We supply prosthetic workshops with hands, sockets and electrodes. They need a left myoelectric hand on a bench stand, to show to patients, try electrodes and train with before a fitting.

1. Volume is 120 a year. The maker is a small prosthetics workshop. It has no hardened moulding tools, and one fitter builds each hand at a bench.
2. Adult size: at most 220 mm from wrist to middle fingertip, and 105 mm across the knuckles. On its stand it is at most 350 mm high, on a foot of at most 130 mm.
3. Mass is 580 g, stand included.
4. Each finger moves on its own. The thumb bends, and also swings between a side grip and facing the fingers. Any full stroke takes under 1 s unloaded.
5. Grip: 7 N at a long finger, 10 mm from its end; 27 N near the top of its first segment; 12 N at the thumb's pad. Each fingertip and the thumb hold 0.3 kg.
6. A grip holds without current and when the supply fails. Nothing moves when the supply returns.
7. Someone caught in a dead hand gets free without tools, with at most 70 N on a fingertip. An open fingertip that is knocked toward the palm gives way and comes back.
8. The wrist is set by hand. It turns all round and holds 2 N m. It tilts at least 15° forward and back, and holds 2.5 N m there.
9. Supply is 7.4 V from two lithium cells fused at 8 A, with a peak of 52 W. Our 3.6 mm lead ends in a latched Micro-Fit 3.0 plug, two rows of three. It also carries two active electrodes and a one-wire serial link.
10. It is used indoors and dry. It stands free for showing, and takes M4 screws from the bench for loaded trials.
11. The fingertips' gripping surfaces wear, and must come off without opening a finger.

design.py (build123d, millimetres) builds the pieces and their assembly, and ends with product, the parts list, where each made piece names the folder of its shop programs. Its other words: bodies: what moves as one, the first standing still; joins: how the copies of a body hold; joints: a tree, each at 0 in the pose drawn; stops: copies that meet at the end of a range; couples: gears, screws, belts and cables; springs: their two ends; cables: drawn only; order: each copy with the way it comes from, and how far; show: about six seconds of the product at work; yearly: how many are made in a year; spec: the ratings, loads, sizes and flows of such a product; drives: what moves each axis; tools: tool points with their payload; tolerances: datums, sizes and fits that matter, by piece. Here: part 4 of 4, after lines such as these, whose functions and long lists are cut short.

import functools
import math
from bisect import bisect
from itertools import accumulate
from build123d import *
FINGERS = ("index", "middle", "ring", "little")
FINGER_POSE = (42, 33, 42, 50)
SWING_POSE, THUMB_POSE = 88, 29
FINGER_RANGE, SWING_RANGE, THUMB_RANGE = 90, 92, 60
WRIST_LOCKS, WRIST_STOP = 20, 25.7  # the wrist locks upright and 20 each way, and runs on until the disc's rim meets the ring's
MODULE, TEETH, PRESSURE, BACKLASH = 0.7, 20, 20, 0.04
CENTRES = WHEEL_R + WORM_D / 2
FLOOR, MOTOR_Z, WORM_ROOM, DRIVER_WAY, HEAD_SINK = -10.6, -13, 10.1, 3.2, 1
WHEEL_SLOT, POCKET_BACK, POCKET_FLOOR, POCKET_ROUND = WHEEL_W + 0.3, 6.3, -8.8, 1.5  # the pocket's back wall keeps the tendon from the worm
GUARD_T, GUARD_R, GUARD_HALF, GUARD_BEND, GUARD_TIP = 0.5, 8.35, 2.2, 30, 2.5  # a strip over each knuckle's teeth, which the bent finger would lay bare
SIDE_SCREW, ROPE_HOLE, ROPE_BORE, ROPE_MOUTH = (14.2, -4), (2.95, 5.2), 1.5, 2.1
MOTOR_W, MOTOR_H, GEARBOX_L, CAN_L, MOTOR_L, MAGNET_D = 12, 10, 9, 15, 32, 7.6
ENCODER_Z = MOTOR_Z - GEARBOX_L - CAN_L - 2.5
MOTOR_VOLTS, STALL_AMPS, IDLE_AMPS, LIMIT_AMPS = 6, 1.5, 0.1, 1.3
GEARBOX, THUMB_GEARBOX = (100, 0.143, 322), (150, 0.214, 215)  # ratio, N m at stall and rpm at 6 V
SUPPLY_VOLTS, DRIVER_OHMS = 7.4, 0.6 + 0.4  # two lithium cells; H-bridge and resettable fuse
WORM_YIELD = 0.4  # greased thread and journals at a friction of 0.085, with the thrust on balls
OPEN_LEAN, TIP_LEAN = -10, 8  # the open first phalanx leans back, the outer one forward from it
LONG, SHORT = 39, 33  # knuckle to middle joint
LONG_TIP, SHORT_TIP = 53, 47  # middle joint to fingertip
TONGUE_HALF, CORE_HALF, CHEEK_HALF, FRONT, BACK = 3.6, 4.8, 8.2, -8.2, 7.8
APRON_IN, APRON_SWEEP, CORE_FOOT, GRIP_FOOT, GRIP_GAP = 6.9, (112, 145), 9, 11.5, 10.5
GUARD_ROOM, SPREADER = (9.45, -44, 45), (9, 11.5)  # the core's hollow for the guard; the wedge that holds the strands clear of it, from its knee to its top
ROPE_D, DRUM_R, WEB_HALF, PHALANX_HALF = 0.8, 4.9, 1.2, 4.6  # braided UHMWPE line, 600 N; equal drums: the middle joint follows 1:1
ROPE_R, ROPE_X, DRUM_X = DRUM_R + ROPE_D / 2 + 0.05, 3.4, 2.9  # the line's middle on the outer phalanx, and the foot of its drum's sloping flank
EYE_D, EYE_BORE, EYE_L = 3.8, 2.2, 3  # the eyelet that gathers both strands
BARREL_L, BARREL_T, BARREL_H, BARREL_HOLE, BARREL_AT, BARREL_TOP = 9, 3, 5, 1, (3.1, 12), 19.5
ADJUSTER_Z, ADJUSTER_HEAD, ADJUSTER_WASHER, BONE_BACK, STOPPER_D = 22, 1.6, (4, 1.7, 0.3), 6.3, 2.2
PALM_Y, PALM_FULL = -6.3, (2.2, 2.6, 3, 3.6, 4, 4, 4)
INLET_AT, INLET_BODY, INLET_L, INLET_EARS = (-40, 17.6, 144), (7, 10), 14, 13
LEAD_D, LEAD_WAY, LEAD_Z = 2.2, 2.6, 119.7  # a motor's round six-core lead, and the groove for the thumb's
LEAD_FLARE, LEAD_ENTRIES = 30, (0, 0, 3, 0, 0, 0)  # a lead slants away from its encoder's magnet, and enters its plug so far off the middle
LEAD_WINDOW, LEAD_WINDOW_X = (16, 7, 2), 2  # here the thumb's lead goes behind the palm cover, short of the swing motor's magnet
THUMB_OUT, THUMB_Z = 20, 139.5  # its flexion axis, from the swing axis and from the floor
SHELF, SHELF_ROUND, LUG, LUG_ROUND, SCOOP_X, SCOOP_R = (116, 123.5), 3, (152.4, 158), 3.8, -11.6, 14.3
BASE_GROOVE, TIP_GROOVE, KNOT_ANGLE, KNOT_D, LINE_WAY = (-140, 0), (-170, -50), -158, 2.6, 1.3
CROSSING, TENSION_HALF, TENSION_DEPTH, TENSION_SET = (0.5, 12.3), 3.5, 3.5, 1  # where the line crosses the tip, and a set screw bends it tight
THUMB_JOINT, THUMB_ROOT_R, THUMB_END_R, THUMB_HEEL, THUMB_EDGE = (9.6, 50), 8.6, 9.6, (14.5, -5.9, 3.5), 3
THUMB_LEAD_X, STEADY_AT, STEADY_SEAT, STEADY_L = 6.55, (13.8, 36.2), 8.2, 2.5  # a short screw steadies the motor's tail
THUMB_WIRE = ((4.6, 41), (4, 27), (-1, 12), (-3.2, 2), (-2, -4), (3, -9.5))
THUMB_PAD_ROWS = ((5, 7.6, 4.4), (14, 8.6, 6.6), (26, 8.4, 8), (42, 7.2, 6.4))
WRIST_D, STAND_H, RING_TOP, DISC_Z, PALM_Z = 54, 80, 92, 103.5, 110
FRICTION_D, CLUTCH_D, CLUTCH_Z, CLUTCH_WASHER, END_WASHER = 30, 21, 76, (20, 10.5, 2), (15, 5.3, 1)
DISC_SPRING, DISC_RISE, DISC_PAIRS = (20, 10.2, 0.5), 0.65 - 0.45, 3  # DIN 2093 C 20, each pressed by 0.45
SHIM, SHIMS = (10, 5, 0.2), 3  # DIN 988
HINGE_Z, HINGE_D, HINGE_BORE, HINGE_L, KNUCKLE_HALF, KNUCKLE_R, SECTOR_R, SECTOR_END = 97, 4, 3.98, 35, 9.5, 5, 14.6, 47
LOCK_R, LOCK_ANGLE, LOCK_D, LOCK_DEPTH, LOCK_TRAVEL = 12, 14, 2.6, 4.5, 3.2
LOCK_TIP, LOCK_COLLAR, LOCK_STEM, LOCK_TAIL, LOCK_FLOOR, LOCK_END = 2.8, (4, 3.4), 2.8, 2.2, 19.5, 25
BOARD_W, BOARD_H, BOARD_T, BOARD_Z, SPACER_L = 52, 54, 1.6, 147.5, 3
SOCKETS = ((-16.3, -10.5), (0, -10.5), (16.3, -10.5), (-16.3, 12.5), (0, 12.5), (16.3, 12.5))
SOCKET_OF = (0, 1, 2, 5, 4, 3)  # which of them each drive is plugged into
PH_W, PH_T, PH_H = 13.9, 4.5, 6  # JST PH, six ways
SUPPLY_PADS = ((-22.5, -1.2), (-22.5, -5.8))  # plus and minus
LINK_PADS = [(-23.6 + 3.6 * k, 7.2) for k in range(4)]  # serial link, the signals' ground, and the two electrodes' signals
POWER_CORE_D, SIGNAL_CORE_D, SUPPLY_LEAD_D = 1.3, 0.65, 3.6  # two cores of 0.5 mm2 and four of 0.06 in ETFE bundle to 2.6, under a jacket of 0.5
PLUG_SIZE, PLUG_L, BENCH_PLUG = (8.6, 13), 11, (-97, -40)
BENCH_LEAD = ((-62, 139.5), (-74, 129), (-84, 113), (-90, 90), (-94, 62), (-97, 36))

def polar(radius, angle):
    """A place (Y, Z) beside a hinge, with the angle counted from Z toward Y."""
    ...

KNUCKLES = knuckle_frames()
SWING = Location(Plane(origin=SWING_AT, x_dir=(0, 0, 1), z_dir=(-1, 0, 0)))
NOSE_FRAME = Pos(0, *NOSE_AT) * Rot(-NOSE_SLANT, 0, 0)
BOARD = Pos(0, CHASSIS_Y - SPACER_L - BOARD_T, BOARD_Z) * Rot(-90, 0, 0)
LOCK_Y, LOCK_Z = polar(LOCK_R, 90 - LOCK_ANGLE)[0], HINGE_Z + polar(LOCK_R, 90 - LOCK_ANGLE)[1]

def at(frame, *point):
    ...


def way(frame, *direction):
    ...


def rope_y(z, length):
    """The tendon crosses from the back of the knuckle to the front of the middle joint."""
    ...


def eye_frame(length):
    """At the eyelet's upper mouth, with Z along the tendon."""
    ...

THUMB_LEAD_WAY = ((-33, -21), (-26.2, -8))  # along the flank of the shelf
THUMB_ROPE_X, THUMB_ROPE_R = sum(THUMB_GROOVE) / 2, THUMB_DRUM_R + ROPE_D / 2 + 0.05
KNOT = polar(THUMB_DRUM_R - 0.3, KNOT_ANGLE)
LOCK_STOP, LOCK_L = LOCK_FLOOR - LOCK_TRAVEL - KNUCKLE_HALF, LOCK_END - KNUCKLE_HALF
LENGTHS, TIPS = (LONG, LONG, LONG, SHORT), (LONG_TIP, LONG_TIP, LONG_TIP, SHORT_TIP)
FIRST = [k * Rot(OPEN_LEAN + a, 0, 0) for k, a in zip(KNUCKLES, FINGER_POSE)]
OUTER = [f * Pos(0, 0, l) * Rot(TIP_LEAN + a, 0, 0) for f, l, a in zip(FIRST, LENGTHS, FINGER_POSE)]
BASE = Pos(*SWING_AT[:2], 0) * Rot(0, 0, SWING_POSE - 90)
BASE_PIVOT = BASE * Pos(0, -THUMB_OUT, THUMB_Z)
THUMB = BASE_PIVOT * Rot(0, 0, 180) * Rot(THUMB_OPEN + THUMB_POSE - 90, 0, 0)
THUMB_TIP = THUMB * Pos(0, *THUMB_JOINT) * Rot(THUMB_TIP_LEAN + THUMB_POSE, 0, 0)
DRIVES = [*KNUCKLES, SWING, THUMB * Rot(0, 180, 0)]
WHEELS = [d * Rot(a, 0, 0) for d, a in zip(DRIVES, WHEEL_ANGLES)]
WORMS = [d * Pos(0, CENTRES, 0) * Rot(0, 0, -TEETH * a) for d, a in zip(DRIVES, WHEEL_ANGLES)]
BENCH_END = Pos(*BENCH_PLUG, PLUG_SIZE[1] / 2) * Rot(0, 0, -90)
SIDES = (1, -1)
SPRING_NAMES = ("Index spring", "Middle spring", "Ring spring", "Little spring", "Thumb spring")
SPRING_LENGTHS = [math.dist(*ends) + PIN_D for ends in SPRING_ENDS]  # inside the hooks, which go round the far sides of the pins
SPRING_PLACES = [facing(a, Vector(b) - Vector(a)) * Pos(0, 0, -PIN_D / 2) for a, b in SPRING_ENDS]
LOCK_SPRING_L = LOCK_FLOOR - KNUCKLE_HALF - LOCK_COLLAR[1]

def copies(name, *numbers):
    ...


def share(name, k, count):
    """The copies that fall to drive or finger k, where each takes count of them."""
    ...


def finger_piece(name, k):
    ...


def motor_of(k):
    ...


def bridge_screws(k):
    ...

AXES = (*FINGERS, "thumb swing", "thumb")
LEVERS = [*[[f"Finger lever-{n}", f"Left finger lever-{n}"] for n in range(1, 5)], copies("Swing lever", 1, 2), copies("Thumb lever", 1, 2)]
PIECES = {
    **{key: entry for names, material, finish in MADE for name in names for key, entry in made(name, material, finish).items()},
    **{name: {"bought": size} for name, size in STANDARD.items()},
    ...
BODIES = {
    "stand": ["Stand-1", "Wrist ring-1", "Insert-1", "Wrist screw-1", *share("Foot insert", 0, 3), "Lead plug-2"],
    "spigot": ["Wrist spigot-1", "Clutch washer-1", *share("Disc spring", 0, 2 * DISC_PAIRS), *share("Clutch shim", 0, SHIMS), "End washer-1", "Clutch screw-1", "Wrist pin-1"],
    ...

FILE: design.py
# Screws in metal take a medium thread locker; worms, wheels and axles are greased. The inserts are set in with heat.
JOINS = [
    *[[f"Wheel pin-{k + 1}", hub, "press"] for k in range(6) for hub in (f"Worm wheel-{k + 1}", *LEVERS[k])],
    *[[f"Knuckle axle-{k + 1}", f"Worm housing-{k + 1}", "press"] for k in range(4)],
    *[[f"Spring pin-{k + 1}", finger_piece("Phalanx core", k), "press"] for k in range(4)],
    *[[f"Eyelet-{k + 1}", finger_piece("Phalanx core", k), "press"] for k in range(4)],
    *[[insert, "Stand-1", "press"] for insert in share("Foot insert", 0, 3)],
    *[[f"Hook pin-{k + 1}", finger_piece("Outer phalanx", k), "press"] for k in range(4)],
    *[[pin, lever, "press"] for pin in copies("Swing pin", 1, 2) for lever in LEVERS[4]],
    ["Spring pin-6", "Thumb tip-1", "press"], ["Swing axle-1", "Heel cover-1", "press"], ["Swing axle-1", "Worm housing-5", "press"], ["Wrist pin-1", "Wrist spigot-1", "press"],
    ["Lock bush-1", "Wrist yoke-1", "press"], ["Lock knob-1", "Lock pin-1", "glue"],
    *[[insert, seat, "press"] for insert, seat in zip(share("Insert", 0, 3), ("Wrist ring-1", "Wrist yoke-1", "Wrist yoke-1"))],
    *[[socket, "Controller board-1", "solder"] for socket in share("Motor socket", 0, 6)],
    *[[f"Motor plug-{n}", f"Motor socket-{n}", "press"] for n in range(1, 7)],
    ["Lead plug-1", "Inlet-1", "snap"],
]


def hinge(name, on, moves, frame, axis=(1, 0, 0), pose=None, reach=None, **words):
    travel = {} if pose is None else {"range": [-pose, reach - pose]}
    return {"name": name, "type": "hinge", "on": on, "moves": moves, "at": at(frame, 0, 0, 0), "axis": way(frame, *axis), **travel, **words}


UP = (0, 0, 1)
JOINTS = [
    hinge("wrist turn", "stand", "spigot", Pos(0, 0, CLUTCH_Z), UP, holds_by=["Clutch washer-1", "Wrist ring-1"]),
    hinge("wrist flexion", "spigot", "palm", Pos(0, 0, HINGE_Z), pose=WRIST_STOP, reach=2 * WRIST_STOP, holds_by=["Lock pin-1", "Wrist spigot-1"], after={"wrist lock": LOCK_TRAVEL}),
    {"name": "wrist lock", "type": "slide", "on": "palm", "moves": "lock", "at": [KNUCKLE_HALF, LOCK_Y, LOCK_Z], "axis": [1, 0, 0], "range": [0, LOCK_TRAVEL]},
    *[hinge(f, "palm", f"{f} first phalanx", KNUCKLES[k], pose=FINGER_POSE[k], reach=FINGER_RANGE) for k, f in enumerate(FINGERS)],
    *[hinge(f"{f} middle joint", f"{f} first phalanx", f"{f} outer phalanx", OUTER[k], pose=FINGER_POSE[k], reach=FINGER_RANGE) for k, f in enumerate(FINGERS)],
    hinge("thumb swing", "palm", "thumb base", SWING, pose=SWING_POSE, reach=SWING_RANGE),
    hinge("thumb", "thumb base", "thumb phalanx", THUMB, pose=THUMB_POSE, reach=THUMB_RANGE),
    hinge("thumb tip joint", "thumb phalanx", "thumb tip", THUMB_TIP, pose=THUMB_POSE, reach=THUMB_RANGE),
    *[hinge(f"{axis} worm", "palm" if k < 5 else "thumb phalanx", f"{axis} worm", WORMS[k], UP) for k, axis in enumerate(AXES)],
]


def drive(k):
    """Rated at a quarter of the gearmotor's stall torque. The peak is at the bridge's current limit, and gives 7.5 N at an open fingertip and 14 N at the thumb's pad; the worm then holds it without current."""
    _, stall, rpm = GEARBOX if k < 5 else THUMB_GEARBOX
    torque, amps = stall * TEETH * WORM_YIELD, min(LIMIT_AMPS, SUPPLY_VOLTS / (MOTOR_VOLTS / STALL_AMPS + DRIVER_OHMS))
    idle_rpm = rpm * (SUPPLY_VOLTS - IDLE_AMPS * DRIVER_OHMS) / MOTOR_VOLTS
    return {"joint": AXES[k], "by": motor_of(k), "rated": round(torque / 4, 2), "peak": round(torque * amps / STALL_AMPS, 2), "speed": round(idle_rpm * 6 / TEETH)}


LINE = "#d4d6d8 plastic"


def cable(d, finish, *points):
    """points: (body, place), or (body, place, direction) where the cable is led."""
    places = [Vector(p[1]) for p in points]
    legs = [(b - a).normalized() for a, b in zip(places, places[1:])]
    ways = [legs[0], *[(a + b).normalized() for a, b in zip(legs, legs[1:])], legs[-1]]
    return {"d": d, "finish": finish, "through": [[p[0], list(place), list(p[2] if len(p) > 2 else along)] for p, place, along in zip(points, places, ways)]}


def on_drum(body, frame, x, radius, angle, turn):
    """A line's place on a drum, and its way round it."""
    return body, at(frame, x, *polar(radius, angle)), way(frame, 0, *polar(1, angle + 90 * turn))


def there_and_back(strand, *turn):
    """A doubled line: back along one side, round the turn, and out along the other."""
    return cable(ROPE_D, LINE, *[(*p[:2], *[-Vector(d) for d in p[2:]]) for p in strand(1)[::-1]], *turn, *strand(-1))


def finger_tendon(k):
    """One line, doubled: its bight lies under the worm housing, and both ends pass through the barrel in the outer phalanx."""
    first, outer, length, r = f"{FINGERS[k]} first phalanx", f"{FINGERS[k]} outer phalanx", LENGTHS[k], ROPE_R
    slant, (x, y), eye = math.degrees(math.asin(2 * r / length)), ROPE_HOLE, FIRST[k] * eye_frame(length)

    def strand(s):
        return [*[("palm", at(KNUCKLES[k], s * x, y, z), way(KNUCKLES[k], 0, 0, 1)) for z in (MOTOR_Z, POCKET_FLOOR)],
                on_drum("palm", KNUCKLES[k], s * x, r, 90, -1), on_drum(first, FIRST[k], s * x, r, 90 - slant, -1), (first, at(FIRST[k], s * x, rope_y(SPREADER[0], length), SPREADER[0])),
                *[(first, at(eye, s * (EYE_BORE - ROPE_D) / 2, 0, z)) for z in (-EYE_L, 0)],
                on_drum(first, FIRST[k] * Pos(0, 0, length), s * ROPE_X, r, -90 - slant, 1), on_drum(outer, OUTER[k], s * ROPE_X, r, TIP_LEAN - slant, 1),
                *[(outer, at(OUTER[k], s * ROPE_X, BARREL_AT[0], z), way(OUTER[k], 0, 0, 1)) for z in (r + BARREL_AT[0], BARREL_AT[1] + BARREL_H / 2)]]

    return there_and_back(strand, ("palm", at(KNUCKLES[k], 0, y, MOTOR_Z - ROPE_D / 2 - 0.05), way(KNUCKLES[k], -1, 0, 0)))


def stopper_knot(k, side):
    foot = BARREL_AT[1] + BARREL_H / 2
    return cable(STOPPER_D, LINE, *[(f"{FINGERS[k]} outer phalanx", at(OUTER[k], side * ROPE_X, BARREL_AT[0], z)) for z in (foot, foot + STOPPER_D)])


def thumb_tendon():
    """One line, knotted in each base plate; it crosses the tip under the tension screw, so both sides pull alike."""
    r, (y, z) = THUMB_ROPE_R, CROSSING
    lean, slant = math.degrees(math.atan2(*THUMB_JOINT)), math.degrees(math.asin(2 * r / math.hypot(*THUMB_JOINT)))
    leaves, arrives = lean + 90 - slant, lean - 90 - slant

    def strand(s):
        x = s * THUMB_ROPE_X
        return [("thumb tip", at(THUMB_TIP, s * TENSION_HALF, y, z)), ("thumb tip", at(THUMB_TIP, x, y, z)), on_drum("thumb tip", THUMB_TIP, x, r, TIP_GROOVE[1], -1),
                on_drum("thumb phalanx", THUMB * Pos(0, *THUMB_JOINT), x, r, arrives, -1), on_drum("thumb phalanx", THUMB, x, r, leaves, 1),
                on_drum("thumb base", BASE_PIVOT, -x, r, BASE_GROOVE[0], -1), ("thumb base", at(BASE_PIVOT, -x, *KNOT))]

    return there_and_back(strand, ("thumb tip", at(THUMB_TIP, 0, y - TENSION_SET, z)))


def plug_top(k):
    x, y = SOCKETS[SOCKET_OF[k]]
    return "palm", at(BOARD, x + LEAD_ENTRIES[k], y, BOARD_T + PH_H + 2), (0, -1, 0)


def encoder_edge(k, side):
    out, back = polar(1, LEAD_FLARE)
    return "palm", at(DRIVES[k], side * MOTOR_W / 2, CENTRES, ENCODER_Z), way(DRIVES[k], side * out, 0, -back)


def inlet_lead(d, finish, contact, pad):
    return cable(d, finish, ("palm", Vector(INLET_AT) + Vector(INLET_L, *contact), ALONG_X), ("palm", at(BOARD, *pad, BOARD_T), (0, -1, 0)))


def in_palm(*places):
    return [("palm", p) for p in places]


def motor_lead(k, *points):
    return cable(LEAD_D, "black rubber", *points, plug_top(k))


# Supply: a bench unit, or the socket's two lithium cells with their own protection and switch, give 7.4 V through the lead and the inlet. Either is fused at 8 A ahead of the lead, which its 0.5 mm2 cores bear.
# The inlet's other four contacts are a one-wire serial link, the signals of two active myoelectrodes, open and close, and their ground. The electrodes take plus from the cells, and return through that core alone.
# Rails on the board: VM, 7.4 V behind an 8 A fuse, for six DRV8231A bridges; 3.3 V, 0.15 A, from a regulator, for the STM32G474 and the encoders only.
# Each bridge limits its motor to 1.3 A, under the 1.5 A of a stall, and a resettable 0.5 A fuse cuts off a stall that lasts some seconds. The controller powers at most four drives at once, which take 5.2 A for a moment.
# A round six-core lead runs to each motor, with its two poles and its encoder's supply and channels; each encoder has a timer of its own.
# The controller measures VM. Under 6.6 V it sounds the motors as a warning, and under 6.2 V it only opens. When VM breaks it brakes all axes and saves their counts to flash, on 200 uF behind a diode.
# At power-up it reads them back and moves nothing. An axis takes its zero anew whenever it is told to open fully: its levers' heels then land on the housing, at a limit of 0.4 A.
# The worms hold without current (they lock from a friction of 0.065 up), so there are no brakes; the supply's switch, or pulling the lead, stops all drives.
ALONG_X = (1, 0, 0)
LEAD_LOOP = (("thumb base", at(BASE, -THUMB_LEAD_X, -THUMB_OUT - 2, SHELF[0] + 6)), ("palm", (-36.5, -36, LEAD_Z - 3)), ("palm", (-37, -27, LEAD_Z - 1.5)))  # slack for the thumb's swing
CABLES = [
    *[finger_tendon(k) for k in range(4)], thumb_tendon(), *[stopper_knot(k, s) for k in range(4) for s in SIDES],
    *[motor_lead(k, encoder_edge(k, 1)) for k in range(3)],
    motor_lead(3, encoder_edge(3, -1), *in_palm((22, 18.5, 143))),
    motor_lead(4, encoder_edge(4, 1), *in_palm((19, -9, 139), (20, -3, 141.5), (22.5, 5, 143), (21, 14, 143), (10, 18, 142), (2, 18.5, 138))),
    motor_lead(5, ("thumb phalanx", at(THUMB, THUMB_LEAD_X, THUMB_WIRE[0][0], -ENCODER_Z)), *[("thumb phalanx", at(THUMB, THUMB_LEAD_X, y, z)) for y, z in THUMB_WIRE[1:]], *LEAD_LOOP,
               *in_palm(*[(x, y, LEAD_Z) for x, y in THUMB_LEAD_WAY], *[(x, PALM_Y - LEAD_WAY / 2, LEAD_Z) for x in (-22, -6)], (LEAD_WINDOW_X, -5.5, LEAD_Z), (10, -1, 126), (16, -1, 143), (22.5, 5, 148), (20, 15, 149), (5, 18, 148), (-12, 19, 143))),
    *[inlet_lead(POWER_CORE_D, finish, (y, -3), pad) for finish, y, pad in zip(("red rubber", "black rubber"), (-1.5, 1.5), SUPPLY_PADS)],
    *[inlet_lead(SIGNAL_CORE_D, f"{colour} rubber", contact, pad) for colour, contact, pad in zip(("white", "green", "yellow", "blue"), ((-1.5, 0), (1.5, 0), (-1.5, 3), (1.5, 3)), LINK_PADS)],
    cable(SUPPLY_LEAD_D, "black rubber", ("palm", (INLET_AT[0] - PLUG_L, *INLET_AT[1:]), (-1, 0, 0)), *[("palm" if z > DISC_Z else "stand", (x, INLET_AT[1], z)) for x, z in BENCH_LEAD],
          ("stand", (BENCH_PLUG[0], 5, 10)), ("stand", at(BENCH_END, -PLUG_L, 0, 0), way(BENCH_END, 1, 0, 0))),
]


def put(what, frame=None, direction=UP, travel=20, **words):
    step = {"put": [what] if isinstance(what, str) else list(what), **words}
    return step if frame is None else {**step, "from": way(frame, *direction), "travel": travel}


HAND, LEFT, RIGHT, FORE, AFT, DOWN = Location(), (-1, 0, 0), (1, 0, 0), (0, -1, 0), (0, 1, 0), (0, 0, -1)


def from_both_sides(names, frame, travel=20):
    half = len(names) // 2
    return [put(names[:half], frame, RIGHT, travel), put(names[half:], frame, LEFT, travel)]


def drive_steps(k):
    frame, n = DRIVES[k], k + 1
    return [put(f"Worm housing-{n}"), put(motor_of(k), frame, DOWN), put(share("Motor screw", k, 2), frame), put(f"Thrust washer-{n}", frame), put([f"Thrust bearing-{n}", f"Thrust race-{n}"], frame),
            put(f"Worm-{n}", frame), put(f"Worm bridge-{n}", frame)]


def finger_groups(k):
    first, outer, n, f = FIRST[k], OUTER[k], k + 1, FINGERS[k]
    return [
        {"group": f"{f} outer", "steps": [put(finger_piece("Outer phalanx", k)), put(f"Hook pin-{n}", outer, RIGHT), put(f"Joint pin-{n}", outer, RIGHT), put(f"Tendon barrel-{n}", outer, RIGHT),
                                          put(f"Adjuster washer-{n}", outer, UP, 30), put(f"Adjuster screw-{n}", outer, UP, 40),
                                          put(finger_piece("Fingertip", k), outer, UP, 45), *from_both_sides(share("Tip screw", k, 2), outer)]},
        {"group": f"{f} finger", "steps": [put(finger_piece("Phalanx core", k)), put(f"Eyelet-{n}", first * eye_frame(LENGTHS[k])), put(f"Spring pin-{n}", first, RIGHT), put(f"{SPRING_NAMES[k]}-1", first, UP, 35), put(LEVERS[k][1], first, LEFT), put(f"Worm wheel-{n}", first, RIGHT),
                                           put(LEVERS[k][0], first, RIGHT), put(f"Wheel pin-{n}", first, RIGHT), put(finger_piece("Left cheek", k), first, LEFT), put(share("Cheek screw", k, 4)[2:], first, LEFT),
                                           put(f"@{f} outer", first, RIGHT), put(finger_piece("Right cheek", k), first, RIGHT), put(share("Cheek screw", k, 4)[:2], first, RIGHT), *from_both_sides(share("Small screw", k, 2), first)]},
        {"group": f"{f} module", "steps": [*drive_steps(k), put(f"@{f} finger", KNUCKLES[k], FORE, 30), put(f"Knuckle axle-{n}", KNUCKLES[k], RIGHT),
                                           put(f"Wheel guard-{n}", KNUCKLES[k], (0, *polar(1, 90 - GUARD_BEND / 2))), put(bridge_screws(k), KNUCKLES[k])]},
    ]


BRACKET_NAMES = ("Index bracket-1", *copies("Knuckle bracket", 1, 2, 3), "Little bracket-1")
# Each wheel comes with the two levers that it was reamed with.
# Lines and leads are threaded as their pieces go in. Each line is tied with its joint open, and then set by its screw; a fingertip cover pulls off for this.
# The thumb's two leads keep their plugs. The thumb motor's goes through the palm cover's lower window and the board's notch as that cover goes on, and the heel's open groove is set over its lead.
# The swing motor's goes ahead of its drive through the heel, and is led on through palm cover and board from the open hatch. The steps name only the pieces
ORDER = [
    *[group for k in range(4) for group in finger_groups(k)],
    *[{"group": name, "steps": [*drive_steps(k), put(bridge_screws(k), DRIVES[k])]} for k, name in ((4, "swing drive"), (5, "thumb drive"))],
    {"group": "thumb phalanx", "steps": [put("Thumb left shell-1"), put("@thumb drive", THUMB, LEFT), put("Spring pin-5", THUMB, LEFT), put("Thumb spring-1", THUMB, LEFT), put("Thumb right shell-1", THUMB, LEFT),
                                         put(copies("Long thumb screw", 1, 2), THUMB, RIGHT), put("Steady screw-1", THUMB, LEFT), *from_both_sides(share("Bridge screw", 2, 2), THUMB)]},
    {"group": "thumb nose", "steps": [put("Thumb tip-1"), put("Spring pin-6", THUMB_TIP, RIGHT),
                                      *from_both_sides(["Left tip cheek-1", "Right tip cheek-1"], THUMB_TIP), *from_both_sides(share("Thumb screw", 1, 4), THUMB_TIP), put("Tension screw-1", THUMB_TIP, AFT),
                                      put("Thumb pad-1", THUMB_TIP * NOSE_FRAME, FORE), put(copies("Long thumb screw", 3, 4), THUMB_TIP, LEFT)]},
    *[{"group": name, "steps": [put(f"Worm wheel-{k + 1}"), *from_both_sides(LEVERS[k], WHEELS[k]), put(f"Wheel pin-{k + 1}", WHEELS[k], RIGHT)]} for k, name in ((4, "swing wheel"), (5, "thumb wheel"))],
    {"group": "thumb", "steps": [put("Thumb base-1"), put("@swing wheel", BASE, AFT), put(copies("Swing pin", 1, 2), BASE, DOWN), put("@thumb wheel", BASE, (0, -0.96, -0.28), 25), put("@thumb phalanx", THUMB, AFT, 30),
                                 *from_both_sides(["Right base plate-1", "Left base plate-1"], BASE), *from_both_sides(share("Lever screw", 0, 4), BASE), *from_both_sides(share("Thumb screw", 0, 4), BASE),
                                 put("Thumb pivot-1", BASE, RIGHT, 30), *[put(name, BASE, LEFT, 10) for name in ("Pivot washer-1", "Pivot screw-1")],
                                 put("@thumb nose", THUMB_TIP, UP, 30), put("Thumb pivot-2", THUMB_TIP, LEFT, 30), *[put(name, THUMB_TIP, RIGHT, 10) for name in ("Pivot washer-2", "Pivot screw-2")]]},
    {"group": "thumb with its swing drive", "steps": [put("@swing drive"), put("@thumb", HAND, FORE, 30)]},
    {"group": "board", "steps": [put("Controller board-1"), put(share("Motor socket", 0, 6), HAND, AFT)]},
    {"group": "frame", "steps": [put("Chassis-1"), *[step for k, f in enumerate(FINGERS) for step in (put(f"@{f} module", KNUCKLES[k], UP, 60), put(share("Foot screw", k, 2), HAND, FORE))],
                                 *[step for k, name in enumerate(BRACKET_NAMES) for step in (put(name, HAND, (0, -0.8, -0.6)), put(share("Bracket screw", k, 2), HAND, FORE))],
                                 put(share("Board spacer", 0, 4), HAND, FORE), put("@board", HAND, FORE), put(copies("Bracket screw", 11, 12, 13, 14), HAND, FORE), put([f"Motor plug-{n + 1}" for n in SOCKET_OF[:4]], HAND, AFT)]},
    {"group": "spigot", "steps": [put("Wrist spigot-1"), put("Wrist ring-1", HAND, DOWN, 40), put("Insert-1", HAND, LEFT),
                                  *[put(name, HAND, DOWN, 25) for name in ("Clutch washer-1", *share("Disc spring", 0, 2 * DISC_PAIRS)[::-1], *share("Clutch shim", 0, SHIMS)[::-1], "End washer-1", "Clutch screw-1")]]},
    {"group": "hand", "steps": [
        put("Wrist yoke-1"), put(copies("Insert", 2, 3), HAND), put("Lock bush-1", HAND, LEFT, 12), put("Lock spring-1", HAND, LEFT, 12), put("Lock pin-1", HAND, LEFT, LOCK_L), put("Lock knob-1", HAND, RIGHT),
        put("Wrist cover-1", HAND, FORE), put(copies("Pad screw", 3, 4, 5, 6), HAND, FORE),
        put("@spigot", HAND, DOWN, 25, aside={name: [LOCK_TRAVEL, 0, 0] for name in BODIES["lock"]}), put("Wrist pin-1", HAND, LEFT, 45),
        put("Wrist disc-1", HAND), put(copies("Wrist screw", 2, 3), HAND), put("@frame", HAND, UP, 30), put(copies("Wrist screw", 4, 5), HAND, FORE),
        put("Palm cover-1", HAND, FORE, 25), put(copies("Cover screw", 1, 2), HAND, FORE), put("Palm pad-1", HAND, FORE), put(copies("Pad screw", 1, 2), HAND, FORE),
        put("Heel cover-1", HAND, FORE, 25), put([*share("Heel screw", 0, 2), "Heel side screw-1", "Heel corner screw-1", "Heel top screw-1"], HAND, FORE, 35),
        put("@thumb with its swing drive", HAND, LEFT, 70), put("Swing axle-1", HAND, DOWN, 50), put([f"Motor plug-{n + 1}" for n in SOCKET_OF[4:]], HAND, AFT), put("Heel hatch-1", HAND, RIGHT), put("Small screw-9", HAND, RIGHT),
        put("Inlet-1", HAND, AFT), put("Back shell-1", HAND, AFT, 30), put(copies("Cover screw", 3, 4, 5, 6), HAND, AFT)]},
    {"group": "stand", "steps": [put("Stand-1"), put(share("Foot insert", 0, 3), HAND, DOWN)]},
    put("@stand"), put("@hand", HAND, UP, 30), put("Wrist screw-1", HAND, LEFT, 40), put("Lead plug-1", HAND, LEFT), put("Lead plug-2", HAND),
]


def grip(fingers, swing, thumb, seconds=1):
    """Moves to angles that are counted from the open hand."""
    poses = (*FINGER_POSE, SWING_POSE, THUMB_POSE)
    return {"move": {axis: angle - pose for axis, angle, pose in zip(AXES, (*fingers, swing, thumb), poses)}, "seconds": seconds}


THUMB_TOUCH = at(THUMB_TIP * NOSE_FRAME, 0, -THUMB_PAD_ROWS[2][2], THUMB_PAD_ROWS[2][0])
product = {
    "name": "Myoelectric left hand on a bench stand",
    "yearly": 120,
    "pieces": PIECES,
    "bodies": BODIES,
    "joins": JOINS,
    "tolerances": {"together": [["Worm wheel", name] for name in ("Finger lever", "Left finger lever", "Swing lever", "Thumb lever")]},
    "joints": JOINTS,
    "stops": [*[{"joint": "wrist flexion", "at": s * WRIST_STOP, "between": ["Wrist disc-1", "Wrist ring-1"]} for s in SIDES],
              {"joint": "wrist lock", "at": 0, "between": ["Lock pin-1", "Wrist spigot-1"]}, {"joint": "wrist lock", "at": LOCK_TRAVEL, "between": ["Lock pin-1", "Lock bush-1"]},
              *[{"joint": axis, "at": -pose, "between": [LEVERS[k][0], f"Worm housing-{k + 1}"]} for k, (axis, pose) in enumerate(zip(AXES, (*FINGER_POSE, SWING_POSE, THUMB_POSE)))]],
    "couples": [*[{"follows": f"{axis} worm", "drive": axis, "ratio": -TEETH, "between": [f"Worm-{k + 1}", f"Worm wheel-{k + 1}"]} for k, axis in enumerate(AXES)],
                *[{"follows": f"{f} middle joint", "drive": f, "ratio": 1, "cable": True} for k, f in enumerate(FINGERS)],
                {"follows": "thumb tip joint", "drive": "thumb", "ratio": 1, "cable": True}],
    "springs": [*[{"copy": f"{name}-1", "from": [near, at(place, 0, 0, 0)], "to": [far, at(place, 0, 0, length)]} for name, place, length, near, far in
                  zip(SPRING_NAMES, SPRING_PLACES, SPRING_LENGTHS, [*[f"{f} first phalanx" for f in FINGERS], "thumb phalanx"], [*[f"{f} outer phalanx" for f in FINGERS], "thumb tip"])],
                {"copy": "Lock spring-1", "from": ["palm", [LOCK_FLOOR, LOCK_Y, LOCK_Z]], "to": ["lock", [LOCK_FLOOR - LOCK_SPRING_L, LOCK_Y, LOCK_Z]]}],
    "drives": [drive(k) for k in range(6)],
    "tools": [*[{"on": finger_piece("Fingertip", k), "at": at(OUTER[k], 0, FRONT, TIPS[k] - 10), "payload_kg": 0.3} for k in range(4)],
              {"on": "Thumb pad-1", "at": THUMB_TOUCH, "payload_kg": 0.3}],
    "cables": CABLES,
    "order": ORDER,
    # At most four drives move at once
    "show": [grip((0, 0, 0, 0), SWING_POSE, THUMB_POSE, 0.6), grip((0, 0, 0, 0), 0, 0), grip((0, 0, 0, 0), 58, 6, 0.6), grip((0, 0, 0, 0), 90, 24, 0.6), grip((42, 42, 20, 10), 90, 24, 0.6),
             grip((10, 10, 10, 10), 90, 24, 0.6), grip((10, 10, 10, 10), 30, 0, 0.8), grip((85, 85, 85, 85), 30, 0, 0.9), grip((85, 85, 85, 85), 30, 40, 0.6),
             grip((0, 85, 85, 85), 30, 10, 0.9), grip((0, 0, 0, 0), 30, 10, 0.9), grip((0, 0, 0, 0), SWING_POSE, THUMB_POSE, 0.8), grip(FINGER_POSE, SWING_POSE, THUMB_POSE, 0.6)],
    "spec": {"grams": 580, "volts": SUPPLY_VOLTS, "watts": 52,
             "loads": [{"on": "Fingertip-2", "newtons": 7, "way": way(OUTER[1], *AFT), "at": at(OUTER[1], 0, FRONT, LONG_TIP - 10)},
                       {"on": "Phalanx core-2", "newtons": 27, "way": way(FIRST[1], *AFT), "at": at(FIRST[1], 0, FRONT, LONG - GRIP_GAP)},
                       {"on": "Thumb pad-1", "newtons": 12, "way": way(THUMB_TIP * NOSE_FRAME, *AFT), "at": THUMB_TOUCH},
                       {"joint": "wrist flexion", "newton_metres": 2.5}]},
}
